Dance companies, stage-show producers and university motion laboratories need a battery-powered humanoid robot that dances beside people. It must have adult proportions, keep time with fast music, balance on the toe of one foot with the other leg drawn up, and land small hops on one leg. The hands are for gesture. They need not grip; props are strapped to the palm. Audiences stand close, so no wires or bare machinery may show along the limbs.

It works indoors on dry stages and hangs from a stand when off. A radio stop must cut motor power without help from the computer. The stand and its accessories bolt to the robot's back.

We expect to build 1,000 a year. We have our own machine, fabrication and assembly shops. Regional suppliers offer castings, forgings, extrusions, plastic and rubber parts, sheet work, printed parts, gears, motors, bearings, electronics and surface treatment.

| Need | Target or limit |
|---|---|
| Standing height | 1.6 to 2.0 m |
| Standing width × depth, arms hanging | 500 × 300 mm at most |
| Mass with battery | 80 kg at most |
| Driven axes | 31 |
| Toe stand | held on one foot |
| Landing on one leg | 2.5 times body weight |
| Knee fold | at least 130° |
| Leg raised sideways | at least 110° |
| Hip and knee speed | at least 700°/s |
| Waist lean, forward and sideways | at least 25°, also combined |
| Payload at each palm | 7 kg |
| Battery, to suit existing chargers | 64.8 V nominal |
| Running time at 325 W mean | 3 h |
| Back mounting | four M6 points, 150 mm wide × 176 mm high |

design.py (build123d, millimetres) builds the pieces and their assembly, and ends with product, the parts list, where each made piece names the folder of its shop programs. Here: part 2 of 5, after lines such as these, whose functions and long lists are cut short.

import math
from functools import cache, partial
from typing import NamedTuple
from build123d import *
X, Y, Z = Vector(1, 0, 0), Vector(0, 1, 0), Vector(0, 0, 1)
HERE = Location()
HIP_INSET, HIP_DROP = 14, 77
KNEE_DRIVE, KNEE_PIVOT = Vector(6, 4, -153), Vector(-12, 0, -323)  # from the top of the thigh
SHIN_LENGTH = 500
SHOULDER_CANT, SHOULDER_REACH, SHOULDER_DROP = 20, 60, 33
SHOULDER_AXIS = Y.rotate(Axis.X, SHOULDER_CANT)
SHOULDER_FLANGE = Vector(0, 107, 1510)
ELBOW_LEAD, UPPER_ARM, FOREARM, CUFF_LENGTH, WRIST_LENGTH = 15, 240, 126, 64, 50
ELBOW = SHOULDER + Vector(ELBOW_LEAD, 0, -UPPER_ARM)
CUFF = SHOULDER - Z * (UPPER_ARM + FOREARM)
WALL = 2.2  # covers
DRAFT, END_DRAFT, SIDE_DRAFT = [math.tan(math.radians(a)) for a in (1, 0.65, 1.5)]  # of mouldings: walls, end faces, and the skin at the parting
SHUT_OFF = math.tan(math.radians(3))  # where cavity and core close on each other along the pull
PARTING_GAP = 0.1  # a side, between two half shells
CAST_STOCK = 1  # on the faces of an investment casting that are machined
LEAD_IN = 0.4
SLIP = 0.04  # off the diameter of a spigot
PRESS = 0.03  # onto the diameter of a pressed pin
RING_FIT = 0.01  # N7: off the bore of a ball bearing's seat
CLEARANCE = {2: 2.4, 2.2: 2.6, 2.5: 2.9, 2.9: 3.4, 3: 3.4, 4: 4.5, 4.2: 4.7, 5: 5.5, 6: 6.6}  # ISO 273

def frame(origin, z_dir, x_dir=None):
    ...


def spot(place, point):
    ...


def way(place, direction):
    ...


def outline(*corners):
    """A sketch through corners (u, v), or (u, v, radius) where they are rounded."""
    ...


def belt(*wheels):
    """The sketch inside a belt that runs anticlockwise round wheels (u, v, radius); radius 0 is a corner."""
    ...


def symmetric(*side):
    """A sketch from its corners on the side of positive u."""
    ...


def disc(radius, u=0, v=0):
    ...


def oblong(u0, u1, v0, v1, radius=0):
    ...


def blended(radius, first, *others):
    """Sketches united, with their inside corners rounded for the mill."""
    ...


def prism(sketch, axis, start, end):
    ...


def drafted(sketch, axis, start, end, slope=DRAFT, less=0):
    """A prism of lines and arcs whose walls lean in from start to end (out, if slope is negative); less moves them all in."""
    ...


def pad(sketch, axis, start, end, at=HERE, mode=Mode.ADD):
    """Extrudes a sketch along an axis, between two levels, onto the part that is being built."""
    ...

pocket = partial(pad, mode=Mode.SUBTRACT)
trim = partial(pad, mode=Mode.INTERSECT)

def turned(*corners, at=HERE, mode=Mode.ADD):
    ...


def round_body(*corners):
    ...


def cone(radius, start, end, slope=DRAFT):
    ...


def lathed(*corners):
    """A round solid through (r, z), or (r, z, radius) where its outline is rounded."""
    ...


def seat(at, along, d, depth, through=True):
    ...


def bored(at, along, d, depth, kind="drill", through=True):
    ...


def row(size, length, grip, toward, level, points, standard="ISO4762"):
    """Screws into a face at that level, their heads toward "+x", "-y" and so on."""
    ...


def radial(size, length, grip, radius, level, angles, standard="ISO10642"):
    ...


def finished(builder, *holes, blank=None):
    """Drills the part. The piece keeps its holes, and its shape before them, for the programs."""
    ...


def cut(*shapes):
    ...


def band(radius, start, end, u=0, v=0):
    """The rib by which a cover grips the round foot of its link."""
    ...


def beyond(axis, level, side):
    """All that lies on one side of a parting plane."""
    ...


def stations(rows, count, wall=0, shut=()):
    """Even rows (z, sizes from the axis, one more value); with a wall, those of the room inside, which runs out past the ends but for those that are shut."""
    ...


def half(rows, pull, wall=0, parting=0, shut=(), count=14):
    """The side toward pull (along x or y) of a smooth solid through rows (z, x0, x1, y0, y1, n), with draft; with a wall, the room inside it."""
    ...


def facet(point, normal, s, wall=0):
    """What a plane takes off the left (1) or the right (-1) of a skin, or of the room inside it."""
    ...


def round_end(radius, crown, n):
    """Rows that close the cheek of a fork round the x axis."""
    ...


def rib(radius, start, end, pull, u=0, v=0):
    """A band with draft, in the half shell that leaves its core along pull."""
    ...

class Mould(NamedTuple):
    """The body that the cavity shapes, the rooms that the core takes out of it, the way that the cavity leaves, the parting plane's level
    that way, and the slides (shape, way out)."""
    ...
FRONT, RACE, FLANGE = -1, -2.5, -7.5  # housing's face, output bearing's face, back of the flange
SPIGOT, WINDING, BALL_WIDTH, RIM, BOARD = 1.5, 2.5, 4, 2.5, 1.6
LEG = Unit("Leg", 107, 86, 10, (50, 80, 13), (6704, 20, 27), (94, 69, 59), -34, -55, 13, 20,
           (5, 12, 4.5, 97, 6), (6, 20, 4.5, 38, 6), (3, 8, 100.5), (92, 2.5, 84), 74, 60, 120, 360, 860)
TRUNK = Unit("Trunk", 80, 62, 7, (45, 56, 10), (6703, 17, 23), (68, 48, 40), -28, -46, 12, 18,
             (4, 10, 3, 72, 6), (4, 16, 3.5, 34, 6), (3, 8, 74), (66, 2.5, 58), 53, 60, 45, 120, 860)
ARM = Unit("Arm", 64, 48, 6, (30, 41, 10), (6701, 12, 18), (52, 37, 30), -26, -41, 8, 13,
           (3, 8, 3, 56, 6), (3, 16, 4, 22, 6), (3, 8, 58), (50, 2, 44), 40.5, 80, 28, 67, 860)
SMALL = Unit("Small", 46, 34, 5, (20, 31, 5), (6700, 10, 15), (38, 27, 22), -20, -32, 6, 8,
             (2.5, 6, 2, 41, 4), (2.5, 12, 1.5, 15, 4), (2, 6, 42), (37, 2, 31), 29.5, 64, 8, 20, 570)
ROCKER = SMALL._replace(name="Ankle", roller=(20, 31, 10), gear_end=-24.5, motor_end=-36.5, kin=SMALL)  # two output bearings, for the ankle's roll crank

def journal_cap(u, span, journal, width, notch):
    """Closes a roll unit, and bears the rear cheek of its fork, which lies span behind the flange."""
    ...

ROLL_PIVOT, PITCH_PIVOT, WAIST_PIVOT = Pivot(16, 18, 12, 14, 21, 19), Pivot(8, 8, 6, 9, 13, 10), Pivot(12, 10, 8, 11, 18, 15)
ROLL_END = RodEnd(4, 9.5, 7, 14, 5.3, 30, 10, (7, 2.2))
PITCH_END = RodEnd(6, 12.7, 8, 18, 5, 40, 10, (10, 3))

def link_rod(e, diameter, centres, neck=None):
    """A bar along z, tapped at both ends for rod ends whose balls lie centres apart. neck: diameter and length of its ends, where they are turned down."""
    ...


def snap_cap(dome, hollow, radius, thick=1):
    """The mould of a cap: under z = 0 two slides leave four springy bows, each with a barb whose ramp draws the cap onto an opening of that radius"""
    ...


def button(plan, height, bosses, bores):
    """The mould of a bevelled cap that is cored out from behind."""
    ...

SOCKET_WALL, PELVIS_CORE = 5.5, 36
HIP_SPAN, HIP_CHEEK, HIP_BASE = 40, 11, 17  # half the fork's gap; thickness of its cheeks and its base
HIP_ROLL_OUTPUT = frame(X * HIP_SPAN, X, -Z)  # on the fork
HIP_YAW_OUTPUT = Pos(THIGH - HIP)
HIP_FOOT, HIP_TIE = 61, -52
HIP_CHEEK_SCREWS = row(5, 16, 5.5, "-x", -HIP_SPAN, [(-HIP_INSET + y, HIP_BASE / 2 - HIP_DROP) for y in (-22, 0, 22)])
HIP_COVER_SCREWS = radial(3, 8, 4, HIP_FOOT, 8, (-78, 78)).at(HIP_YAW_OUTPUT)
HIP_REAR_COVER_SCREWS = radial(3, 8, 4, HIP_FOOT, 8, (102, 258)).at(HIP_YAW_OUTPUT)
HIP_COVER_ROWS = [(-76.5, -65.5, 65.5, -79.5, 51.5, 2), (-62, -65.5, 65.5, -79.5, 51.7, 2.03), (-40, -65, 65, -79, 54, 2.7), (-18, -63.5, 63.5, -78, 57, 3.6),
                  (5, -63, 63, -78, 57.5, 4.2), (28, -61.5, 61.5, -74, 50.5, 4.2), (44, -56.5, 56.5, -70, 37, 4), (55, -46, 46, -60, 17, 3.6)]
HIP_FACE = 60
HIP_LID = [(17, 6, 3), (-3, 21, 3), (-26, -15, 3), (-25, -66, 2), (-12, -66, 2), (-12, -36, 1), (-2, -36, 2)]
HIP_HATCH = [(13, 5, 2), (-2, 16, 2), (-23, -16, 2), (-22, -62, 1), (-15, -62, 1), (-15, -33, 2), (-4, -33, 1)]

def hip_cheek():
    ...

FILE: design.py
@cache
def make_left_hip_fork():
    """An investment casting, machined where the two drive units and the rear cheek bear."""
    top, under = HIP_BASE - HIP_DROP, -HIP_DROP - CAST_STOCK
    with BuildPart() as part:
        pad(disc(HIP_FOOT, 0, -HIP_INSET), "z", under, top)
        trim(oblong(-HIP_SPAN - CAST_STOCK, HIP_SPAN, -90, 90), "z", under, top)
        pad(hip_cheek(), "x", HIP_SPAN - CAST_STOCK, HIP_SPAN + HIP_CHEEK + CAST_STOCK)
        casting = part.part
        trim(outline((-HIP_SPAN, -HIP_DROP), (HIP_SPAN + HIP_CHEEK, -HIP_DROP), (HIP_SPAN + HIP_CHEEK, 40), (HIP_SPAN, 40), (HIP_SPAN, top), (-HIP_SPAN, top)), "y", -90, 90)
        pocket(oblong(0, HIP_SPAN, -HIP_INSET - 3.5, -HIP_INSET + 3.5), "z", -HIP_DROP, top - 2)  # cable way
        pocket(oblong(HIP_SPAN - 1, 60, -HIP_INSET - 3.5, -HIP_INSET + 3.5), "z", -HIP_DROP, top - 2)
        pocket(oblong(-HIP_INSET - 3.5, -HIP_INSET + 3.5, -90, -40, 3.4), "x", HIP_SPAN + 5, 60)
    return finished(part, LEG.output_holes(HIP_ROLL_OUTPUT, HIP_CHEEK), LEG.output_holes(HIP_YAW_OUTPUT, HIP_BASE), HIP_CHEEK_SCREWS.tapped(),
                    HIP_COVER_SCREWS.tapped(), HIP_REAR_COVER_SCREWS.tapped(),
                    *[bored((HIP_SPAN + HIP_CHEEK, y - HIP_INSET, HIP_TIE), -X, 3.4, HIP_CHEEK) for y in (-7, 7)], blank=casting)


@cache
def make_left_hip_cheek():
    with BuildPart() as part:
        pad(hip_cheek(), "x", -HIP_SPAN - HIP_CHEEK, -HIP_SPAN)
        pocket(belt((-26, -48, 7), (6, -48, 7), (8, -32, 7), (-20, -32, 7)), "x", -60, 0)
        pocket(disc(14), "x", -60, 0)
    return finished(part, seat(X * -HIP_SPAN, -X, 32 - RING_FIT, 7, False), HIP_CHEEK_SCREWS.clear(5.5))  # bearing 6804


@cache
def make_left_hip_cover():
    """Front cover of the left fork and rear cover of the right one: a cup on the fork's foot, and a domed cheek over the roll unit."""
    ledge, rows = HIP_BASE - HIP_DROP + 0.8, HIP_COVER_ROWS
    front_view = outline((-100, -100), (80, -100), (80, 55), (1.5, 55, 14), (-100, -91.5))
    notches = [drafted(disc(4, -21 - 7.2 * k, 20 - 10.7 * k), "x", 52, 70, -DRAFT) for k in range(4)]
    outside = (half(rows, X, count=18) & drafted(front_view, "x", -3, HIP_FACE, END_DRAFT)).cut(prism(outline(*HIP_LID), "x", HIP_FACE - 1, 70), *notches)
    ledges = [drafted(oblong(y0 - HIP_INSET, y1 - HIP_INSET, ledge, ledge + 4), "x", -4, HIP_SPAN + 12, -END_DRAFT) for y0, y1 in ((-80, -42), (42, 80))]
    grip = rib(HIP_FOOT, -73, -65, X, 0, -HIP_INSET).cut(drafted(oblong(-HIP_INSET - 55, -HIP_INSET + 55, -90, 0), "x", -6, 120))
    room = (half(rows, X, WALL, shut=["high"], count=18) & drafted(front_view, "x", -3, HIP_FACE - 2.4, END_DRAFT, 1.8)).cut(*grip.solids(), *ledges)
    gap = drafted(oblong(-100, 100, ledge + 1.8, 90), "x", -2, HIP_SPAN + 0.2, END_DRAFT)
    return Mould(outside, [room, gap, prism(outline(*HIP_HATCH), "x", 50, 62)], X).piece(HIP_COVER_SCREWS.countersunk(0.6))


def make_hip_cable_lid():
    with BuildPart() as part:
        pad(Face(outline(*HIP_LID).outer_wire().offset_2d(-0.3)), "z", 0, 1)
        pocket(disc(2.2), "z", 0, 1)
    return finished(part)


# ---------------------------------------------------------------- thigh and knee
KNEE_UNIT = frame(KNEE_DRIVE, Y, Z)
KNEE_CRANK, KNEE_CRANK_ANGLE = 42, 26  # forward of upright with the leg straight, so that both ends of the range lie equally far from the dead line
KNEE_HORN = Z.rotate(Axis.Y, KNEE_CRANK_ANGLE) * KNEE_CRANK
KNEE_ROD = math.hypot(KNEE_DRIVE.X - KNEE_PIVOT.X, KNEE_DRIVE.Z - KNEE_PIVOT.Z)
KNEE_SLOT, KNEE_HEAD, KNEE_GAP, KNEE_WIDTH = 17, 25, 26, 39.5  # half widths: shin's slot and head, thigh's fork inside and outside
ROD_PIN, ROD_BUSH, ROD_BUSH_LENGTH, ROD_EYE, ROD_SHANK = 20, 23, 15, 15.5, 16
ROD_STEP = (76, 100)  # along the knee rod
CRANK_CHEEK, CRANK_DISC, CRANK_SLOT, CRANK_WIDTH = 6, 8, 21.5, 27  # from the flange
CRANK_HUB, CRANK_EYE, CRANK_REACH = 32, 20, (58, 56)  # radii: round the axis, round the pin, and what the inner and the outer cheek sweep
CRANK_OUTPUT = LEG._replace(output=(6, 20, 2, 38, 6))  # the screws sit deeper in the crank, under the rod
CRANK_EYE_FACE = (CRANK_CHEEK + CRANK_SLOT - ROD_BUSH_LENGTH) / 2
CRANK_BUSH = (60, 65, 10)  # round the crank's journal, in the outer thigh: bore, outside, length
CRANK_BUSH_FACE = KNEE_DRIVE.Y + CRANK_WIDTH + 1
KNEE_BEARING = (17, 25, 30, 14, 10)  # ISO 12240-1, GE 17: bore, ball, outside, widths of the inner and the outer ring
KNEE_PIN = 25  # in the shin's lugs
KNEE_PIN_AT = frame((0, 0, 0), Y, X.rotate(Axis.Y, 221))  # on the shin: its flat lies along the rod when the knee is folded
THIGH_CLAMP = row(5, 20, 11, "-y", 1, [(x, z) for x in (-59.5, 59.5) for z in (-18, -40)])
THIGH_SPACER = (-16, -220)
THIGH_TIE = row(6, 40, 29, "+y", 3, [THIGH_SPACER])
THIGH_COVER_SCREWS = row(4.2, 22, 12.5, "-y", 3, [(55, -108), (-48, -108), (54, -228)], "TAPPING")
THIGH_ROWS = [
    (-362, -58, 36, -42.5, 42.5, 5), (-325, -62, 58, -43, 43, 5), (-285, -52, 68, -44, 44, 4.2), (-250, -38, 70, -47, 48, 3.4),
    (-205, -46, 72, -54, 55, 2.7), (-153, -58, 73, -61, 61, 2.4), (-80, -67, 72, -64, 65, 2.15), (-40, -69, 70, -66, 67, 2.05), (-0.5, -68.5, 68.5, -68, 68, 2),
]
THIGH_PARTING, THIGH_BARREL = -3, 70


def saddle(side):
    """Half of the collar that is screwed round the hip yaw unit."""
    pad(blended(10.5, disc(LEG.outside / 2 + SOCKET_WALL), oblong(-75, 75, -10.5, 10.5)), "z", -48, -11)
    trim(oblong(-65, 65, side, 70 * side), "z", -48, -11)


def saddle_screws(side):
    return [h for h in LEG.side_screws.countersunk() if h.at.Y * side > 0]


def knee_cheek():
    return blended(20, belt((KNEE_PIVOT.X, KNEE_PIVOT.Z, 27), (26, -262, 10), (34, -212, 6), (-14, -212, 6), (-16, -262, 0)))


def knee_seat(side):
    _, _, outside, inner, outer = KNEE_BEARING
    return seat(KNEE_PIVOT + Y * (side * KNEE_GAP), Y * side, outside - RING_FIT, KNEE_HEAD + (inner + outer) / 2 - KNEE_GAP, False)


@cache
def make_left_inner_thigh():
    """Carries the knee unit and the inner cheek of the knee"""
    back, face = KNEE_DRIVE.Y + LEG.shoulder, KNEE_DRIVE.Y + FRONT
    with BuildPart() as part:
        saddle(-1)
        pad(outline((-65, -48), (-65, -54), (-60, -75, 20), (-52, -158, 30), (-31, -200, 20), (-19, -240), (62, -240, 8), (65, -54), (65, -48)), "y", -20, face)
        cut(band(66, -76, -48))
        pocket(oblong(-70, 70, -62, 0), "y", -1, 10)
        pad(knee_cheek(), "y", -KNEE_WIDTH, -KNEE_GAP)
        pad((knee_cheek() & oblong(-60, 60, -240, -190)).face(), "y", -KNEE_GAP, -20)
        pocket(oblong(-49, 49, -90, -20, 12), "y", -20, 10)
        pocket(disc(LEG.outside / 2 + 1, KNEE_DRIVE.X, KNEE_DRIVE.Z), "y", -70, back)
        pocket(belt((-30, -171, 15), (-56, -184, 15)), "y", -70, back)  # squares the recess off where it runs out of the edge
        pocket(oblong(-8, 28, -230, -213, 7), "y", -70, 10)
        pocket(oblong(-8, 8, -250, -220), "y", -20, 10)  # cable way
        pad(outline((-19, -240), (-16, -255, 2), (-8, -255, 2), (-8, -240)), "y", back + 2, face)  # the knee's cable is tied to it
        pocket(disc(13, KNEE_PIVOT.X, KNEE_PIVOT.Z), "y", -70, 0)
        pocket(belt((2, -280, 9), (20, -256, 8), (0, -256, 8)), "y", -70, 0)
        pocket(disc((LEG.outside - SLIP) / 2), "z", -64, 0)
    covers = THIGH_COVER_SCREWS.holes("drill", face - back, 4.7, face - back, True) + THIGH_COVER_SCREWS.holes("flat", 23, 13, 23 - face + back)
    return finished(part, LEG.mount_holes(KNEE_UNIT), knee_seat(-1), THIGH_CLAMP.clear(14, end=2), THIGH_TIE.tapped(), covers, saddle_screws(-1))


@cache
def make_left_outer_thigh():
    """Closes the clamp and the knee's fork, and bears the crank's journal"""
    inside, (_, bush, length) = CRANK_BUSH_FACE, CRANK_BUSH
    with BuildPart() as part:
        saddle(1)
        plate = outline((-53, -47), (-53, -48), (-44, -48, 8), (-36, -150, 60), (-24, -226, 8), (-8, -244), (34, -228), (46, -150, 60), (44, -48, 8),
                        (53, -48), (53, -47))
        pad(blended(10.5, plate, knee_cheek()), "y", KNEE_GAP, KNEE_WIDTH)
        cut(band(LEG.outside / 2 + SOCKET_WALL, -66, -46) & beyond("y", 20, 1))
        pad(disc(bush / 2 + 6, KNEE_DRIVE.X, KNEE_DRIVE.Z), "y", inside, inside + length)
        pocket(disc(59, KNEE_DRIVE.X, KNEE_DRIVE.Z), "y", 0, inside)
        pad(disc(7, *THIGH_SPACER), "y", KNEE_DRIVE.Y + FRONT, KNEE_GAP)
        pocket(disc(13, KNEE_PIVOT.X, KNEE_PIVOT.Z), "y", 0, 70)
        pocket(belt((2, -280, 9), (18, -236, 9), (4, -240, 9)), "y", 0, 70)
        pocket(disc((LEG.outside - SLIP) / 2), "z", -74, 0)
    journal = seat((KNEE_DRIVE.X, inside + length, KNEE_DRIVE.Z), -Y, bush, length)
    return finished(part, knee_seat(1), journal, THIGH_CLAMP.tapped(22), THIGH_TIE.clear(7.5), saddle_screws(1))


@cache
def make_left_knee_crank():
    """A fork that holds the pin at both ends, borne by the knee unit's flange and by a hollow journal, through which its screws go in; a set screw locks the pin"""
    arm, (inner, outer) = belt((0, 0, CRANK_HUB), (KNEE_CRANK, 0, CRANK_EYE)), CRANK_REACH
    journal, _, length = CRANK_BUSH
    with BuildPart() as part:
        pad((arm & disc(inner)).face(), "z", 0, CRANK_DISC)
        pad((arm & disc(outer)).face(), "z", CRANK_DISC, CRANK_WIDTH)
        pad(disc((journal - SLIP) / 2), "z", CRANK_WIDTH, CRANK_WIDTH + 1 + length)
        pocket(disc(25), "z", CRANK_DISC, 50)
        pocket(oblong(-40, 60, -20, 40), "z", CRANK_DISC, CRANK_SLOT)
        pocket(oblong(KNEE_CRANK - ROD_EYE - 1, 60, -40, 40), "z", CRANK_CHEEK, CRANK_SLOT)
    return finished(part, CRANK_OUTPUT.output_holes(HERE, CRANK_DISC), seat((KNEE_CRANK, 0, CRANK_WIDTH), -Z, ROD_PIN, CRANK_WIDTH),
                    bored((inner, 0, CRANK_CHEEK / 2), -X, 3, inner - KNEE_CRANK - ROD_PIN / 2 + 0.5, "tap"))


def make_knee_rod():
    """An investment casting that lies along x from the crank's pin; z is the robot's y. It steps in to a wide eye in the shin's slot."""
    face, near = KNEE_DRIVE.Y + CRANK_EYE_FACE, KNEE_DRIVE.Y + CRANK_DISC + 0.5
    far, eye, (start, end), side, past = face + ROD_BUSH_LENGTH, KNEE_SLOT - 0.5, ROD_STEP, ROD_SHANK / 2, ROD_EYE + 0.5
    with BuildPart() as part:
        pad(blended(12, disc(ROD_EYE), oblong(0, end, -side, side)), "z", near, far + CAST_STOCK)
        pad(disc(ROD_EYE), "z", face - CAST_STOCK, far)
        pad(blended(12, disc(ROD_EYE, KNEE_ROD), oblong(start, KNEE_ROD, -side, side)), "z", 4, eye + CAST_STOCK)
        pad(disc(ROD_EYE, KNEE_ROD), "z", -eye - CAST_STOCK, eye)
        casting = part.part
        trim(outline((-past, face), (start, face), (start, -eye), (KNEE_ROD + past, -eye), (KNEE_ROD + past, eye), (end, eye), (end, far), (-past, far)), "y", -past, past)
    return finished(part, seat(Z * far, -Z, ROD_BUSH, ROD_BUSH_LENGTH), seat((KNEE_ROD, 0, eye), -Z, ROD_BUSH, 2 * eye), blank=casting)


def make_knee_pin():
    """Pressed through both lugs of the shin, with a journal for a bearing at each end; a flat lets the rod pass"""
    r, journal, end = (KNEE_PIN + PRESS) / 2, KNEE_BEARING[0] / 2, KNEE_HEAD + KNEE_BEARING[3]
    with BuildPart() as part:
        turned((0, -end), (journal, -end, LEAD_IN), (journal, -KNEE_HEAD), (r, -KNEE_HEAD, LEAD_IN), (r, KNEE_HEAD, LEAD_IN), (journal, KNEE_HEAD), (journal, end, LEAD_IN), (0, end))
        blank = part.part
        pocket(oblong(2, 20, 3, KNEE_SLOT), "y", -20, 20)
    return finished(part, blank=blank)


def knee_bearing(inner):
    """One ring of a spherical plain bearing; the ball's centre is the origin."""
    bore, ball, outside, wide, narrow = KNEE_BEARING
    with BuildPart() as part:
        if inner:
            Sphere(ball / 2)
            trim(disc(outside), "z", -wide / 2, wide / 2)
            pocket(disc(bore / 2), "z", -wide, wide)
        else:
            pad(disc(outside / 2), "z", -narrow / 2, narrow / 2)
            Sphere(ball / 2 + 0.04, mode=Mode.SUBTRACT)
    return finished(part)


def thigh_cover(s):
    """The outer (1) or the inner (-1) half, with lugs over the clamp, the hollow behind the knee and a cheek of the fork."""
    pull, parting, under, screws = Y * s, THIGH_PARTING * s, THIGH_PARTING - 2 * s, THIGH_COVER_SCREWS
    side_view = outline((-90, 10), (-90, -130), (-71, -130), (-35.5, -198, 40), (-22, -256, 20), (-57, -357, 34), (22, -357, 34), (74, -275), (90, -275), (90, 10))
    lugs, lug = symmetric((52, -68), (73.5, -48, 4), (73.5, -1.5)), THIGH_PARTING + 16 * s
    outside = half(THIGH_ROWS, pull, 0, parting, count=18).fuse(drafted(lugs, "y", under, lug))
    room = half(THIGH_ROWS, pull, WALL, parting, count=18).fuse(drafted(lugs, "y", under, lug - WALL * s, less=WALL))
    outside, room = [shape & drafted(side_view, "y", under - s, 80 * s, END_DRAFT, less) for shape, less in ((outside, -0.2), (room, 1.6))]
    fork = drafted(outline((-70, -226), (-20, -246), (0, -260), (90, -266), (90, -375), (-70, -375)), "y", under, s * (KNEE_GAP + 2.5), END_DRAFT, -0.3)
    rooms = [fork, prism(disc(7, KNEE_PIVOT.X, KNEE_PIVOT.Z), "y", 0, 46 * s)]
    if s > 0:
        return Mould(outside, [room.cut(*screws.sockets()), *rooms], pull, parting + PARTING_GAP).piece()
    barrel = frame(KNEE_DRIVE - Y * KNEE_DRIVE.Y, pull)
    keys = [mouth * cone(4.6, 10, 60, -DRAFT) for mouth in THIGH_CLAMP.mouths]
    outside = outside.fuse(barrel * round_body((0, 1), (61.8, 1), (61.1, 59), (54, THIGH_BARREL), (0, THIGH_BARREL))).cut(*keys, *screws.wells(LEG.plate))
    room = room.fuse(barrel * round_body((0, 1), (59.7, 1), (59, 58.4), (52.9, THIGH_BARREL - WALL), (0, THIGH_BARREL - WALL))).cut(*screws.bosses(LEG.plate))
    return Mould(outside, [room, *rooms, barrel * cone(48, 60, THIGH_BARREL + 1, 0)], pull, parting + PARTING_GAP).piece()


@cache
def make_left_inner_thigh_cover():
    return thigh_cover(-1)


@cache
def make_left_outer_thigh_cover():
    return thigh_cover(1)


def cap_lobe(radius, start, end):
    """The raised tongue of a driver's lid, from its middle out along x."""
    tongue = disc(radius) & belt((0.2 * radius, 0, 0.25 * radius), (radius, -0.8 * radius, 0), (radius + 1, 0, 0), (radius, 0.8 * radius, 0))
    lobe = prism(tongue.face(), "z", start, end)
    return lobe.chamfer(1.4, None, lobe.edges().group_by(Axis.Z)[-1])


def make_thigh_cap():
    """Dark lid over the knee unit's driver."""
    dome = round_body((0, 6), (44, 6), (50, 3), (51, 1), (51, 0), (0, 0)).fuse(cap_lobe(43, 5, 8))
    return snap_cap(dome, [(42, 3.8), (0, 3.8)], 48, thick=1.6).piece()


# ---------------------------------------------------------------- shin and ankle
CALF_DRIVE, ROLL_DRIVE = Vector(0, 17, -127), Vector(14, -7, -194)  # from the knee
ANKLE_PITCH_UNIT, ANKLE_ROLL_UNIT = frame(CALF_DRIVE, Y, Z), frame(ROLL_DRIVE, X, Z)
PITCH_CRANK, ROLL_CRANK = 26, 10.5
PITCH_CRANK_AT, ROLL_CRANK_AT = frame(CALF_DRIVE, Y, X.rotate(Axis.Y, 22)), frame(ROLL_DRIVE, X, Y)
PITCH_BALL, ROLL_BALL = Vector(PITCH_CRANK, 0, 7 + PITCH_END.width / 2), Vector(ROLL_CRANK, 0, 6 + ROLL_END.width / 2)  # on the cranks
CROSS_FRONT, CROSS_SIDE = 8.5, 27
HEEL_BALL, CROSS_BALL = Vector(-25.5, 0, -4), Vector(CROSS_FRONT + 1.5 + ROLL_END.width / 2, -20.5, -6)  # from the ankle
PITCH_ROD = (spot(PITCH_CRANK_AT, PITCH_BALL) - HEEL_BALL + Z * SHIN_LENGTH).length
ROLL_ROD = (spot(ROLL_CRANK_AT, ROLL_BALL) - CROSS_BALL + Z * SHIN_LENGTH).length
ROLL_ROD_BAR, ROLL_ROD_NECK = 8, (6.5, 35)
SHIN_ROWS = [
    (-486, -21, 30, -27, 27, 3.4), (-440, -20, 28.5, -25.5, 25.5, 3.2), (-370, -20, 30, -24.5, 24.5, 2.9), (-300, -28, 33, -28.5, 28.5, 2.7),
    (-250, -42, 36, -34, 34, 2.6), (-205, -52, 39, -41, 41, 2.6), (-160, -53.5, 44, -44.5, 44.5, 2.6), (-115, -46, 50, -45, 45, 2.6),
    (-88, -35, 54.5, -42.5, 42.5, 2.7), (-62, -24, 59, -39, 39, 3), (-35, -23, 63.5, -36, 36, 3.3), (2, -23, 69, -34, 34, 3.6),
    (20, -23, 61, -33, 33, 4), (50, -23, 34, -32, 32, 5),
]
SHIN_BARREL, SHIN_TIE = 47, -50
SHIN_FACET = (69, 14.5, 2), (0.46, 1, 0.06)  # beside the kneecap: a point and the way that it faces
SHIN_BEAM = (-7.5, 8)  # its sides above the ankle
ROLL_SOCKET, ROLL_BRIDGE = -16, 3.5  # rear of the roll unit's socket, and front of the wall that closes it behind the pitch rod

BEAM_SCREWS = row(2.9, 25, 18, "+y", SHIN_BEAM[0], [(5.5, -440)], "TAPPING")
KNEECAP_SCREWS = row(2.9, 13, 2.7, "+y", -PARTING_GAP, [(48, -14)], "TAPPING")
CALF_SCREWS = row(2.9, 13, 2.7, "-y", PARTING_GAP, [(-27, -164), (-27, -247)], "TAPPING")
TENDON_SEAM = [(-60, -196), (-4, -260, 40), (4, -323, 200), (6, -430)]


def shin_head():
    return belt((0, 0, 19), (-11, -80, 8), (31, -80, 8), (29, 2, 10), (KNEE_HORN.X, KNEE_HORN.Z, ROD_EYE + 0.5))


@cache
def make_left_shin():
    """One body: the head with its lugs and horn, sockets for both ankle units, and a slim beam down to the roll pivot."""
    face, foot = CALF_DRIVE.Y + FRONT, -SHIN_LENGTH
    lug, boss = CROSS_FRONT + 0.6, ROLL_PIVOT.length - 1
    front_view = belt((0, foot, 12.4), (SHIN_BEAM[1], -470, 0), (SHIN_BEAM[1], -410, 0), (-2.5, -387, 0), (-2.5, -348, 0), (7, -250, 0), (12.5, -208, 0), (face, -178, 0), (face, -150, 0),
                      (-20, -150, 0), (ROLL_DRIVE.Y, ROLL_DRIVE.Z, 28), (-19, -265, 0), (-18.5, -388, 0), (SHIN_BEAM[0], -432, 0), (SHIN_BEAM[0], -470, 0))
    bridge = (disc(31.5, ROLL_DRIVE.Y, ROLL_DRIVE.Z) & oblong(0, 30, -240, -150)).face()
    with BuildPart() as part:
        pad(outline((ROLL_SOCKET, -150), (ROLL_SOCKET, -232, 20), (-10, -275, 20), (-10, -352, 20), (-1, -390, 20), (-2, -445, 20), (lug, -478, 12), (lug, foot - 14), (lug + boss, foot - 14),
                    (lug + boss, -468, 20), (11, -430, 20), (13, -330), (13, -150)), "y", -40, face)
        trim(blended(20, front_view), "x", -20, 40)
        pad((blended(20, front_view, bridge) & oblong(0, 30, -230, -163)).face(), "x", ROLL_SOCKET, ROLL_BRIDGE)
        pad(blended(6.5, belt((0, CALF_DRIVE.Z, 38), (22, -80, 8), (-4, -60, 6)), shin_head(), oblong(ROLL_SOCKET, 13, -176, -150)), "y", -20, face)
        pad(shin_head(), "y", -KNEE_HEAD, KNEE_HEAD)
        pocket(oblong(-KNEE_SLOT, KNEE_SLOT, -76, 90, 10.5), "x", -50, 27)
        pocket(oblong(-KNEE_SLOT, KNEE_SLOT, 8, 90, 10.5), "x", 20, 80)
        pocket(belt((4, -68, 7), (4, -50, 7)), "y", -30, -10)  # cable way
        pocket(disc(ARM.outside / 2 + 0.5, 0, CALF_DRIVE.Z), "y", -40, CALF_DRIVE.Y + ARM.shoulder)
        pocket(disc(ROCKER.outside / 2 + 0.5, ROLL_DRIVE.Y, ROLL_DRIVE.Z), "x", ROLL_SOCKET, ROLL_DRIVE.X + ROCKER.shoulder)
    lugs = [seat(Y * (s * KNEE_HEAD), Y * -s, KNEE_PIN, KNEE_HEAD - KNEE_SLOT) for s in (1, -1)]
    return finished(part, *lugs, seat(KNEE_HORN + Y * KNEE_HEAD, -Y, ROD_PIN - PRESS, 2 * KNEE_HEAD), ARM.mount_holes(ANKLE_PITCH_UNIT),
                    ROCKER.mount_holes(ANKLE_ROLL_UNIT), seat((lug + boss, 0, foot), -X, ROLL_PIVOT.bush, boss),
                    BEAM_SCREWS.clear(start=SHIN_BEAM[1] - SHIN_BEAM[0]), bored((16.5, -KNEE_HEAD, SHIN_TIE), Y, 4.5, KNEE_HEAD - KNEE_SLOT))


def ball_crank(u, ball, end, hub, thickness):
    """A lever on a unit's flange, with a tapped boss for the ball of a rod end"""
    top = ball.Z - end.width / 2
    with BuildPart() as part:
        pad(belt((0, 0, hub), (ball.X, 0, end.size + 1.5)), "z", 0, thickness)
        if top > thickness:
            pad(disc(end.size / 2 + 1.5, ball.X), "z", thickness, top)
    return finished(part, u.output_holes(HERE, thickness), bored((ball.X, 0, top), -Z, end.size, top, "tap"))


def make_ankle_pitch_crank():
    return ball_crank(ARM, PITCH_BALL, PITCH_END, 15, 5)


def make_ankle_roll_crank():
    return ball_crank(ROCKER, ROLL_BALL, ROLL_END, 12, 4.5)


def make_ankle_pitch_rod():
    return link_rod(PITCH_END, 9, PITCH_ROD)


def make_ankle_roll_rod():
    return link_rod(ROLL_END, ROLL_ROD_BAR, ROLL_ROD, ROLL_ROD_NECK)


def make_ankle_cross():
    """Roll pivot in front, pitch pivots at the sides, and an ear each side for the roll rod of either leg."""
    ears = [(s * CROSS_BALL.Y, CROSS_BALL.Z) for s in (1, -1)]
    with BuildPart() as part:
        pad(symmetric((CROSS_SIDE, -14, 4), (CROSS_SIDE, 8, 2)), "x", -7, CROSS_FRONT)
        for y, z in ears:
            pad(disc(3.5, y, z), "x", CROSS_FRONT, CROSS_FRONT + 1.5)
    sides = [bored(Y * (s * CROSS_SIDE), Y * -s, PITCH_PIVOT.thread, PITCH_PIVOT.reach + 2, "tap", False) for s in (1, -1)]
    return finished(part, *sides, bored(X * CROSS_FRONT, -X, ROLL_PIVOT.thread, CROSS_FRONT + 7, "tap"),
                    *[bored((CROSS_FRONT + 1.5, y, z), -X, ROLL_END.size, CROSS_FRONT + 8.5, "tap") for y, z in ears])


def shin_cover(s):
    """The outer (1) or the inner (-1) half: a faceted kneecap, the hollow that the thigh folds into, the calf with its barrel, and the tendon's slot."""
    pull, barrel, gap = Y * s, frame(Z * CALF_DRIVE.Z, Y * s), 2 * PARTING_GAP
    hollow = outline((-70, -128), (10, -38.5, 12), (33, -38.5, 30), (92, 39), (92, 80), (-70, 80))
    tendon = outline((-50, -368), (-7, -368, 6), (-7, -453), (0, -456), (40, -492), (40, -510), (-50, -510))
    seam = outline(*[(x + 0.4, z + 0.3, *r) for x, z, *r in TENDON_SEAM], *[(x - 0.4, z - 0.3, *r) for x, z, *r in TENDON_SEAM[::-1]])
    through, blind = (KNEECAP_SCREWS, CALF_SCREWS) if s > 0 else (CALF_SCREWS, KNEECAP_SCREWS)
    bosses, wells, beam = through.bosses(gap - 1) + blind.sockets(), through.wells(gap - 1), SHIN_BEAM[1] - SHIN_BEAM[0]
    bosses, wells = (bosses + BEAM_SCREWS.bosses(beam), wells + BEAM_SCREWS.wells(beam)) if s > 0 else (bosses + BEAM_SCREWS.sockets(), wells)

    def skin_at(wall):
        shape = half(SHIN_ROWS, pull, wall, count=30).cut(facet(*SHIN_FACET, s, wall)).cut(drafted(hollow, "y", s * (KNEE_HEAD - wall), s * 44, -0.5, -0.6 * wall))
        return shape.fuse(barrel * round_body((0, 5), (39.5 - wall, 5), (39 - wall, 26), (35.3 - wall, SHIN_BARREL - wall), (0, SHIN_BARREL - wall)))

    groove = prism(seam, "y", 6 * s, 50 * s).cut(half(SHIN_ROWS, pull, 0.5, count=30))
    outside = skin_at(0).cut(drafted(tendon, "y", -2 * s, 40 * s, -DRAFT), *wells).cut(groove)
    opening = prism((disc(29, 0, CALF_DRIVE.Z) & oblong(-40, 40, CALF_DRIVE.Z - 24.5, 0)).face(), "y", 30 * s, s * (SHIN_BARREL + 1))
    head = drafted(shin_head(), "y", -2 * s, s * (KNEE_HEAD + 0.4), SHUT_OFF, -1.7)
    fork = drafted(outline((-45, -62), (-16, -62), (-16, -36), (28, -36), (28, -3), (44, 65), (-45, 65)), "y", -2 * s, s * (KNEE_HEAD + 0.4), SHUT_OFF, -1)
    return Mould(outside, [skin_at(WALL).cut(*bosses), opening, head, fork], pull).piece()


@cache
def make_left_outer_shin_cover():
    return shin_cover(1)


@cache
def make_left_inner_shin_cover():
    return shin_cover(-1)


def make_calf_cap():
    dome = round_body((0, 2.4), (31, 2.4, 1), (31, 0), (0, 0)).cut(beyond("x", -26, -1))
    return snap_cap(dome, [(26, 0.6), (0, 0.6)], 29).piece()


# ---------------------------------------------------------------- foot
SOLE, FOOT_PLATE, FOOT_TOP = -55, -46, -40  # from the ankle
FOOT_LUG = (CROSS_SIDE + 0.6, CROSS_SIDE + 7.6)
HEEL_GAP, HEEL_LUG, HEEL_EYE = 8, 9, 6  # half the gap of the clevis; thickness and radius of its lugs
HEEL_SCREW = row(PITCH_END.size, 35, 2 * HEEL_GAP + HEEL_LUG, "+y", -HEEL_GAP, [(HEEL_BALL.X, HEEL_BALL.Z)])
SHOE_SCREWS = row(2.9, 9.5, 3, "-z", FOOT_TOP, [(-70, 0), (104, -14), (104, 14)], "TAPPING")
# From the sole up: z, to the heel, to the toe, radius of the heel, half width at the ball, radius of the toe, x of the ball
SHOE_ROWS = [(-47, 88.4, 155, 35.2, 44.8, 24, 96), (-39, 83.8, 151.5, 35, 44, 22.5, 94), (-30, 77.8, 138, 34.8, 42.5, 21.5, 77), (-18, 70.5, 108, 34, 40.3, 21, 46),
             (-2, 63.6, 75, 31.5, 37, 21, 20), (10, 61, 61, 29, 33, 21, 12), (26, 59, 52, 26, 29, 20, 8)]
SHOE_FACETS = [((70, 37, -26), (0.19, 1, 0.85)), ((-60, 29, -20), (-0.3, 1, 0.2))]  # on the vamp and the heel


def footprint():
    return belt((-53, 0, 35), (96, -5, 40), (131, 0, 24), (96, 5, 40))


def make_foot_plate():
    with BuildPart() as part:
        pad(belt((-53, 0, 28), (-12, -FOOT_LUG[1], 0), (96, -4, 34), (129, 0, 17), (96, 4, 34), (-12, FOOT_LUG[1], 0)), "z", FOOT_PLATE, FOOT_TOP)
        for s in (1, -1):
            pad(belt((-12, -34, 0), (-12, FOOT_TOP, 0), (12, FOOT_TOP, 0), (12, -34, 0), (0, 0, 10)), "y", s * FOOT_LUG[0], s * FOOT_LUG[1])
            pad(belt((-38, -32, 0), (-38, FOOT_TOP, 0), (HEEL_BALL.X + HEEL_EYE, FOOT_TOP, 0), (HEEL_BALL.X, HEEL_BALL.Z, HEEL_EYE)),
                "y", s * HEEL_GAP, s * (HEEL_GAP + HEEL_LUG))
    lugs = [seat(Y * (s * FOOT_LUG[1]), Y * -s, PITCH_PIVOT.bush, 7) for s in (1, -1)]
    return finished(part, *lugs, HEEL_SCREW.tapped(HEEL_LUG), HEEL_SCREW.clear(end=2 * HEEL_GAP), SHOE_SCREWS.clear(3))


def make_shoe():
    """A hollow heel, facets on vamp and heel, and a slit beside the tongue, which slides form."""
    def skin_at(wall):
        plans = [Pos(0, 0, z) * belt((rear - heel, 0, rear), (ball, -4, wide - 4), (toe - front, 0, front), (ball, 4, wide - 4)).outer_wire()
                 for z, heel, toe, rear, wide, front, ball in stations(SHOE_ROWS, 16, wall)]
        return Solid.make_loft(plans).cut(*[facet(*plane, s, wall) for plane in SHOE_FACETS for s in (1, -1)])

    collar = prism(outline((-70, 27), (-48, 12, 10), (-24, -14, 14), (24, -14, 14), (44, 6, 10), (52, 20), (70, 20), (70, 40), (-70, 40)), "y", -60, 60)
    cap = prism(belt((0, -13, 17.8), (0, 20, 18.4)), "y", -60, 60)
    notch = prism(symmetric((20.5, 4, 6), (24, 40)), "x", -90, -40)  # for the pitch rod, its width
    slit = belt((22, -9, 0.6), (56, -12, 0.6)).fuse(disc(2.8, 56, -12)).clean().face()
    slides = [(prism(slit, "y", 10 * s, 90 * s), Y * s) for s in (1, -1)]
    return Mould(skin_at(0).cut(collar, cap, notch), [skin_at(WALL).cut(*SHOE_SCREWS.sockets(40))], Z, FOOT_PLATE, slides).piece()


def make_sole():
    with BuildPart() as part:
        pad(footprint(), "z", SOLE, FOOT_PLATE)
        fillet(part.edges().group_by(Axis.Z)[0], 5)
        pocket(outline((-16, SOLE - 1), (-10, SOLE + 3), (52, SOLE + 3), (62, SOLE - 1)), "y", -60, 60)
    return finished(part)


def make_ankle_cap():
    """The oval over each lug of the foot; z = 0 lies on the lug."""
    return button(belt((0, -13, 17.5), (0, -1, 17.5)), 5.5, [cone(9, -2, 5, -DRAFT)], [cone(7.3, -1, 4.2), cone(4, 0, 6, 0)]).piece()


# ---------------------------------------------------------------- shoulder
SHOULDER_PITCH_UNIT = frame(SHOULDER_FLANGE, SHOULDER_AXIS, X)
SHOULDER_SEAM = 12  # beyond the pitch flange
ARM_SPAN, ARM_CHEEK, ARM_FOOT, FOOT_HEIGHT = 34, 7, 34.5, 10  # half the fork's gap; cheeks; radius and height of a link's round foot
SHOULDER_ROLL_UNIT = frame((ARM_SPAN, SHOULDER_DROP, SHOULDER_REACH), X, Vector(0, -1, -1))  # on the bracket
SHOULDER_ROLL_OUTPUT = frame(X * ARM_SPAN, X, -Z)  # on the fork
YAW_FLANGE, SHOULDER_TIE, FORK_FOOT = -66, -48, 35
ARM_SEAM = YAW_FLANGE + ARM.back
SHOULDER_YAW_UNIT = Pos(0, 0, YAW_FLANGE)
SHOULDER_FOOT, SHOULDER_FOOT_HEIGHT, SHOULDER_ROOT = 27, 23, 24
SHOULDER_WEB, SHOULDER_HEEL = (19, 31), -29  # the bracket's upright beside its ring, and the rear of its foot
SHOULDER_COVER_SCREWS = {1: row(2.9, 19, SHOULDER_WEB[1] - SHOULDER_WEB[0], "-x", SHOULDER_WEB[1], [(-6, 31)], "TAPPING"),
                         -1: row(3, 8, 2.5, "-x", SHOULDER_HEEL, [(-9.5, 19)])}
SHOULDER_CHEEK_SCREWS = row(4, 10, 3, "-x", -ARM_SPAN, [(y, YAW_FLANGE + FOOT_HEIGHT / 2) for y in (-9, 9)])
FORK_COVER_SCREWS = radial(3, 8, 3, FORK_FOOT, YAW_FLANGE + FOOT_HEIGHT / 2, (-79, 79))
SHOULDER_ROWS = [(12.5, -48, 48, -48, 48, 2), (30, -46, 46, -39, 52, 2.2), (55, -41.5, 41.5, -23, 58, 2.6), (78, -36, 36, -5, 54, 3.1), (91, -27, 27, 19, 44, 2.8)]
FORK_ROWS = [(ARM_SEAM + 0.5, -38.5, 38.5, -38.5, 38.5, 2), (-88, -42, 42, -39, 39, 2.1), (-58, -47.8, 47.8, -38.3, 38.3, 2.5), (-44, -49, 49, -33.5, 33.5, 3.2),
             (-30, -49.5, 49.5, -29.5, 29.5, 4), (-14, -49.5, 49.5, -32, 32, 4.6), *round_end(34, 49.5, 5)]
FORK_SADDLE = 51  # radius that the shoulder's cone needs between the cheeks


@cache
def make_left_shoulder_bracket():
    """An investment casting, machined under its foot and on both faces of its ring."""
    back, face, u, v = ARM_SPAN + ARM.shoulder, ARM_SPAN + FRONT, SHOULDER_DROP, SHOULDER_REACH
    with BuildPart() as part:
        pad(blended(8.5, disc(SHOULDER_FOOT), oblong(SHOULDER_HEEL, SHOULDER_WEB[1], -15, 15)), "z", -CAST_STOCK, SHOULDER_FOOT_HEIGHT)
        upright = belt((-15, 29, 0), (-15, SHOULDER_FOOT_HEIGHT, 0), (SHOULDER_ROOT, SHOULDER_FOOT_HEIGHT, 0), (u, v, 32))
        pad(upright, "x", back - CAST_STOCK, SHOULDER_WEB[1])
        pad(disc(32, u, v), "x", back - CAST_STOCK, face + CAST_STOCK)
        pad((upright & oblong(-20, 30, 0, 50)).face(), "x", SHOULDER_WEB[0], back)  # gusset behind the ring
        pocket(disc(ARM.outside / 2 + 0.5, u, v), "x", 0, back - CAST_STOCK)
        pocket(disc(ARM.nose / 2 - 1.5 * CAST_STOCK, u, v), "x", 0, 50)
        pocket(oblong(-35, 0, -3, 3), "z", 12, 30)  # cable way
        casting = part.part
        trim(oblong(-50, face, 0, 130), "y", -70, 70)
        pocket(disc(ARM.outside / 2 + 0.5, u, v), "x", 0, back)
    return finished(part, TRUNK.output_holes(HERE, SHOULDER_FOOT_HEIGHT), ARM.mount_holes(SHOULDER_ROLL_UNIT), SHOULDER_COVER_SCREWS[-1].tapped(),
                    bored(SHOULDER_COVER_SCREWS[1].mouths[0].position, -X, CLEARANCE[2.9], SHOULDER_WEB[1] - SHOULDER_WEB[0]), blank=casting)


def make_shoulder_journal_cap():
    return journal_cap(ARM, 2 * ARM_SPAN, 12, 5, 13)


def shoulder_cover(s):
    """A cone from the torso to the barrel of the roll unit, scooped where the fork's cheek sweeps."""
    u, v, flat, screws = SHOULDER_DROP, SHOULDER_REACH, ARM_SPAN - 0.6, SHOULDER_COVER_SCREWS[s]
    barrel = frame((0, u, v), X * s, Z)
    fan = belt((u, v, 34), (u + 70, v - 85, 40), (u + 90, v + 90, 40), (u - 50, v + 87, 40))
    outside = half(SHOULDER_ROWS, X * s).fuse(barrel * cone(35.4, -2, 40)).cut(drafted(fan, "x", s * flat, s * 60, -0.25))
    room = half(SHOULDER_ROWS, X * s, WALL).cut(drafted(fan, "x", s * (flat - 2), s * 60, -0.25, -1.6), *(screws.sockets() if s > 0 else screws.bosses()))
    outside = outside if s > 0 else outside.cut(*screws.wells())
    return Mould(outside, [room, barrel * cone(33.2, -2, 36)], X * s).piece()


@cache
def make_left_shoulder_front_cover():
    return shoulder_cover(1)


@cache
def make_left_shoulder_rear_cover():
    return shoulder_cover(-1)


def shoulder_cheek():
    return belt((-16, YAW_FLANGE, 0), (16, YAW_FLANGE, 0), (0, 0, 20))


def make_shoulder_fork():
    top = YAW_FLANGE + FOOT_HEIGHT
    with BuildPart() as part:
        pad(belt((-ARM_SPAN, 17, 0), (-ARM_SPAN, -17, 0), (0, 0, FORK_FOOT), (ARM_SPAN, -17, 0), (ARM_SPAN, 17, 0), (0, 0, FORK_FOOT)), "z", YAW_FLANGE, top)
        pad(shoulder_cheek(), "x", ARM_SPAN, ARM_SPAN + ARM_CHEEK)
        pocket(oblong(0, 50, -2.1, 2.1), "z", YAW_FLANGE, top - 1)  # cable way
        pocket(oblong(-2.1, 2.1, -80, -34, 2.05), "x", ARM_SPAN + 2.5, 50)
    return finished(part, ARM.output_holes(SHOULDER_ROLL_OUTPUT, ARM_CHEEK), ARM.output_holes(SHOULDER_YAW_UNIT, FOOT_HEIGHT), SHOULDER_CHEEK_SCREWS.tapped(),
                    FORK_COVER_SCREWS.tapped(), FORK_COVER_SCREWS.at(Rot(0, 0, 180)).tapped(),
                    *[bored((ARM_SPAN + ARM_CHEEK, y, SHOULDER_TIE), -X, 3.4, ARM_CHEEK) for y in (-5.5, 5.5)])


def make_shoulder_cheek():
    with BuildPart() as part:
        pad(shoulder_cheek(), "x", -ARM_SPAN - ARM_CHEEK, -ARM_SPAN)
        pocket(disc(9), "x", -50, 0)
    return finished(part, seat(X * -ARM_SPAN, -X, 21 - RING_FIT, 5, False), SHOULDER_CHEEK_SCREWS.clear(4))  # bearing 6801


def make_shoulder_fork_cover():
    """Front and rear are alike: a cup round the yaw unit, waisted into a round cheek, with a saddle under the shoulder's barrel."""
    axis = frame((0, 0, 0), X, Z)
    gap = axis * lathed((0, -2), (FORK_SADDLE + 0.6, -2), (FORK_SADDLE, ARM_SPAN, 8), (0, ARM_SPAN)) & drafted(oblong(-40, 40, -60, 36), "x", -2, 40)
    saddle_wall = (axis * cone(FORK_SADDLE + 2, -3, ARM_SPAN + 20, -END_DRAFT)).cut(axis * cone(FORK_SADDLE - 1, -4, 60), drafted(oblong(-18.5, 18.5, -70, 0), "x", -4, 60),
                                                                                   beyond("z", -20, 1))
    room = half(FORK_ROWS, X, WALL, shut=["high"], count=26).cut(*rib(FORK_FOOT, YAW_FLANGE + 2, YAW_FLANGE + FOOT_HEIGHT - 2, X).cut(drafted(oblong(-33, 33, -90, 0), "x", -6, 90)).solids())
    return Mould(half(FORK_ROWS, X, count=26), [room.cut(*saddle_wall.solids()), gap], X).piece(FORK_COVER_SCREWS.countersunk(1.1))


# ---------------------------------------------------------------- upper arm, elbow and forearm
ELBOW_FLANGE = 25
ELBOW_OUTPUT = frame((ELBOW_LEAD, ELBOW_FLANGE, -UPPER_ARM), Y, Z)  # on the upper arm
ELBOW_UNIT = frame(Y * ELBOW_FLANGE, Y, -Z)  # on the forearm
FOREARM_ROLL_UNIT = frame(CUFF - ELBOW, -Z, X)
UPPER_ARM_SCREWS = ARM.rear_screws(FOOT_HEIGHT, 20).at(SHOULDER_YAW_UNIT)
FOREARM_SCREWS = ARM.rear_screws(FOOT_HEIGHT, 20, 0).at(FOREARM_ROLL_UNIT)
FOREARM_FOOT = -FOREARM - ARM.back
UPPER_COVER_SCREWS = {s: radial(3, 8, 3.6, ARM_FOOT, ARM_SEAM - 6, (s * 14, s * 166)) for s in (1, -1)}
FOREARM_COVER_SCREWS = {s: radial(3, 8, 2.7, ARM_FOOT, FOREARM_FOOT + 5, (s * 20, s * 160)).at(Pos(-ELBOW_LEAD, 0)) for s in (1, -1)}
UPPER_ARM_ROWS = [(-238, -15, 36, -24, 39.5, 4.6), (-200, -30, 27, -32, 39.5, 3.4), (-175, -36, 30, -35, 39.5, 2.6), (-145, -38.5, 36, -38, 39, 2.2),
                  (ARM_SEAM - 0.5, -38.5, 38.5, -38.5, 38.5, 2)]
FOREARM_ROWS = [(0.5 - FOREARM, -52, 22, -37, 37, 2), (-100, -53, 23, -38, 38, 2), (-76, -52.6, 22.6, -37.6, 37.6, 2), (-58, -49.5, 19, -36.5, 33.5, 2.3),
                (-43, -45, 14.5, -36, 27, 3.2), (-30, -41, 22, -36.5, 24.6, 4.4), (-17, -37, 30, -36.5, 24.4, 5), (-4, -33.8, 32.5, -36.5, 24.4, 5)]
FOREARM_BAR, FOREARM_RIM = (10, 21.5), 20  # the bar's faces, and the outer face of its rim round the elbow unit
ELBOW_BARREL, ELBOW_DISC = 39, 40.5  # inner and outer face


def unit_foot(u, at, radius, height):
    """The round foot by which a link is screwed to the back of a unit: a pilot round its rim, room for the board and a window for the plugs."""
    pad(disc(radius), "z", u.back - height, u.back + 1.5, at=at)
    pocket(disc(u.board[0] / 2 + 0.5), "z", u.back - 6, u.back + 2, at=at)
    pocket(oblong(0.5 - u.board[0] / 2, u.board[0] / 2 - 0.5, -10, 10, 5.5), "z", u.back - height, u.back, at=at)
    return seat(spot(at, Z * (u.back + 1.5)), way(at, -Z), u.outside, 1.5, False)


@cache
def make_left_upper_arm():
    top = ARM_SEAM - FOOT_HEIGHT
    with BuildPart() as part:
        pilot = unit_foot(ARM, SHOULDER_YAW_UNIT, ARM_FOOT, FOOT_HEIGHT)
        bar = blended(20, belt((ELBOW_LEAD, -UPPER_ARM, 19), (12, -196, 0), (10, top, 0), (-10, top, 0), (0, -196, 12)))
        pad(blended(2.7, bar, oblong(-12.8, 12.8, top, top + 1)), "y", 17, ELBOW_FLANGE + ARM_CHEEK)
        pocket(oblong(-40, 60, -280, -196), "y", 0, ELBOW_FLANGE)
        pocket(oblong(-3, 3, -194, -160, 2.9), "y", 0, 40)  # cable way
    return finished(part, pilot, UPPER_ARM_SCREWS.clear(end=RIM), ARM.output_holes(ELBOW_OUTPUT, ARM_CHEEK), *[s.tapped(12) for s in UPPER_COVER_SCREWS.values()])


def upper_arm_cover(s):
    elbow, pull = frame((ELBOW_LEAD, 0, -UPPER_ARM), Y, -Z), Y * s
    outside = half(UPPER_ARM_ROWS, pull)
    room = half(UPPER_ARM_ROWS, pull, WALL, shut=["low"]).cut(rib(ARM_FOOT, ARM_SEAM - 10, ARM_SEAM + 2, pull))
    rooms = [room, drafted(oblong(-60, 70, -290, -196.5), "y", -2 * s, ELBOW_FLANGE + 0.5 if s > 0 else -45)]
    if s > 0:
        outside = outside.fuse(elbow * cone(32.3, 20, ELBOW_DISC))
        rooms += [elbow * cone(30.1, 19, ELBOW_DISC - WALL), elbow * cone(27, 30, 45, 0)]
    return Mould(outside, rooms, pull).piece(UPPER_COVER_SCREWS[s].countersunk(0.6))


@cache
def make_left_outer_arm_cover():
    return upper_arm_cover(1)


@cache
def make_left_inner_arm_cover():
    return upper_arm_cover(-1)


def make_outer_elbow_cap():
    return snap_cap(round_body((0, 2.6), (31, 2.6, 1.2), (31, 0), (0, 0)), [(24, 0.8), (0, 0.8)], 27).piece()


def make_inner_elbow_cap():
    dome = round_body((0, 6), (27, 6), (32, 3), (33, 1), (33, 0), (0, 0)).fuse(cap_lobe(26, 5, 7.8))
    return snap_cap(dome, [(24, 4), (0, 4)], 30).piece()


@cache
def make_left_forearm():
    back, face, top = ELBOW_FLANGE + ARM.shoulder, ELBOW_FLANGE + FRONT, FOREARM_FOOT + FOOT_HEIGHT
    bar, socket_radius = oblong(-24, 1, top, 0), ARM.outside / 2 + 0.1
    with BuildPart() as part:
        pilot = unit_foot(ARM, FOREARM_ROLL_UNIT, ARM_FOOT, FOOT_HEIGHT)
        pad(blended(5.5, bar, oblong(-31, 8, top - 1, top), disc(32)), "y", *FOREARM_BAR)
        pad(blended(20, bar, disc(socket_radius + 1)), "y", FOREARM_BAR[0], FOREARM_RIM)
        pad(disc(32), "y", back, face)
        pocket(disc(socket_radius), "y", 0, back)
    return finished(part, pilot, FOREARM_SCREWS.clear(end=RIM), ARM.mount_holes(ELBOW_UNIT), *[s.tapped(12) for s in FOREARM_COVER_SCREWS.values()])


def forearm_cover(s):
    """Flows into the barrel round the elbow unit, which is open at its face and toward the upper arm."""
    barrel, pull = frame((0, 0, 0), Y * s, Z), Y * s
    face, opening = (ELBOW_FLANGE, 32.3) if s > 0 else (ELBOW_BARREL, 30)
    outside = half(FOREARM_ROWS, pull, count=18).fuse(barrel * lathed((0, -2), (36, -2), (35.3, face, 1.5), (0, face)))
    room = half(FOREARM_ROWS, pull, WALL, count=18).cut(rib(ARM_FOOT, FOREARM_FOOT + 1, FOREARM_FOOT + 9, pull, -ELBOW_LEAD))
    rooms = [room, barrel * cone(33.8, -2, face - WALL), barrel * cone(opening, 0, 45, 0), drafted(oblong(-45, 45, 18.5, 50), "y", -2 * s, 30 * s)]
    return Mould(outside, rooms, pull).piece(FOREARM_COVER_SCREWS[s].countersunk(0.6))


@cache
def make_left_outer_forearm_cover():
    return forearm_cover(1)


@cache
def make_left_inner_forearm_cover():
    return forearm_cover(-1)


# ---------------------------------------------------------------- wrist and hand
SMALL_FLANGE, SMALL_CHEEK, CUFF_FOOT = 24, 4.5, 9
CUFF_OUTPUT = frame((0, 0, 0), -Z, X)
WRIST_PITCH_UNIT = frame((0, SMALL_FLANGE, -CUFF_LENGTH), Y, Z)  # on the cuff
WRIST_PITCH_OUTPUT = frame(Y * SMALL_FLANGE, Y, -Z)  # on the wrist
WRIST_YAW_UNIT = frame((SMALL_FLANGE, 0, -WRIST_LENGTH), X, Y)
WRIST_YAW_OUTPUT = frame(X * SMALL_FLANGE, X, -Z)  # on the hand
CUFF_COVER_SCREWS = radial(3, 8, 3.7, ARM_FOOT, -5.5, (-76, 76))
CUFF_ROWS = [(-96, -37, 37, -38, 38, 3), (-60, -39.5, 39.5, -40, 40, 2.7), (-24, -39.5, 39.5, -39.5, 39.5, 2.15), (-0.5, -38.5, 38.5, -38.5, 38.5, 2)]
HAND_BASE, HAND_FLANGE, HAND_FORK, WRIST_END = -38, -46, 12, -53
WRIST_ROWS = [(WRIST_END, -28.5, 28.5, -19, 19, 2.7), (-46, -33.5, 33.5, -23.5, 23.5, 3.2), (-33, -35.5, 35.5, -27.5, 27.5, 3.6), (-15, -36, 36, -30, 30, 4),
              *round_end(31, 36, 4.4)]
WRIST_COVER_SCREWS = row(2.5, 8, 2.5, "+x", SMALL_FLANGE + SMALL_CHEEK, [(y, -42) for y in (-8.5, 8.5)], "ISO7380")
TANG = 3  # half the thickness of the fork's tongue inside the hand
HAND_SCREWS = row(2.9, 16, 8.5, "-y", TANG, [(0, -55), (0, -104)], "TAPPING")
PALM_ROWS = [(-129, -36, 36, -7.5, 7.8, 4.5), (-124, -39.5, 39.5, -11.5, 10, 4), (-114, -41, 41, -14, 12, 3.6), (-100, -41, 41, -11.5, 14.5, 3.3), (-80, -38, 38, -13.5, 16.5, 3),
             (-64, -30, 30, -15.5, 16.5, 2.7), (-54, -25, 25, -15.5, 15.5, 2.6), (HAND_FLANGE - 0.5, -24.5, 24.5, -15.5, 15.5, 2.6)]
KNUCKLE, KNUCKLE_PLAY = 6.8, 0.05  # radius of the ball that each bone is bonded onto
BONES = {"Long finger bone": (29, 9.1, 8.4), "Short finger bone": (19, 8.7, 8.2), "Fingertip": (23, 8.6, 6.2)}  # length, radii
BONES["Thumb bone"] = BONES["Short finger bone"]
# Each finger: knuckle (x, z), spread (degrees), and its first bone; the palm faces -y
FINGERS = [((29.5, -131), 3, "Long finger bone"), ((9.8, -134), 1, "Long finger bone"), ((-9.8, -134), -2, "Long finger bone"), ((-29.5, -131), -6, "Short finger bone")]
FINGER_CURL, THUMB_CURL = (6, 13, 13), (16, -6)
THUMB_SEAT = frame((17, -17, -79), -Y, (1, 0, -0.45))
THUMB_RIBS, THUMB_RIB, THUMB_LEAN = (20, 17.6, 15.2, 12.8, 10.6), 3.8, 1.5  # radii of the ball's ribs; height of one, and its step along x

def make_cuff_bracket():
    back, face = SMALL_FLANGE + SMALL.shoulder, SMALL_FLANGE + FRONT
    with BuildPart() as part:
        pad(disc(ARM_FOOT), "z", -CUFF_FOOT, 0)
        pad(belt((0, -CUFF_LENGTH, 24), (24, -CUFF_FOOT, 0), (-24, -CUFF_FOOT, 0)), "y", back, face)
        pad(symmetric((24, face), (14, face + 5)), "z", -40, -CUFF_FOOT)
    return finished(part, ARM.output_holes(CUFF_OUTPUT, CUFF_FOOT), SMALL.mount_holes(WRIST_PITCH_UNIT), CUFF_COVER_SCREWS.tapped(),
                    CUFF_COVER_SCREWS.at(Rot(0, 0, 180)).tapped())


def make_cuff_cover():
    """Front and rear are alike; their edges run on as the prongs beside the wrist."""
    window = drafted(symmetric((22, -63, 11), (31.8, -88, 30), (32.5, -115)), "x", -5, 60, -DRAFT)
    outside = half(CUFF_ROWS, X).cut(window, prism(outline((10, -98), (30, -84), (50, -84), (50, -98)), "y", -60, 60))
    return Mould(outside, [half(CUFF_ROWS, X, WALL).cut(rib(ARM_FOOT, -9.5, 2, X))], X).piece(CUFF_COVER_SCREWS.countersunk(0.6))


@cache
def make_left_wrist_block():
    """A cheek on the pitch flange, and the barrel round the yaw unit."""
    face = SMALL_FLANGE + FRONT
    with BuildPart() as part:
        barrel = belt((0, -WRIST_LENGTH, 25.5), (24.5, -WRIST_LENGTH - 6, 4), (28.5, -WRIST_LENGTH + 19, 0))
        pad(blended(4.5, barrel, oblong(SMALL_FLANGE, SMALL_FLANGE + SMALL_CHEEK, -40, -22)), "x", -13, face)
        pocket(outline((13, -22), (face, -36), (30, -36), (30, -22)), "y", SMALL_FLANGE - 2, 40)
        cheek = blended(10, belt((-13, -22, 0), (13, -22, 0), (0, 0, 13)), outline((-13, -22), (-13, -36), (face, -36), (13, -22)))
        pad(cheek, "y", SMALL_FLANGE, SMALL_FLANGE + SMALL_CHEEK)
        pocket(disc(SMALL.outside / 2 + 0.3, 0, -WRIST_LENGTH), "x", -20, SMALL_FLANGE + SMALL.shoulder)
    return finished(part, SMALL.output_holes(WRIST_PITCH_OUTPUT, SMALL_CHEEK), SMALL.mount_holes(WRIST_YAW_UNIT))
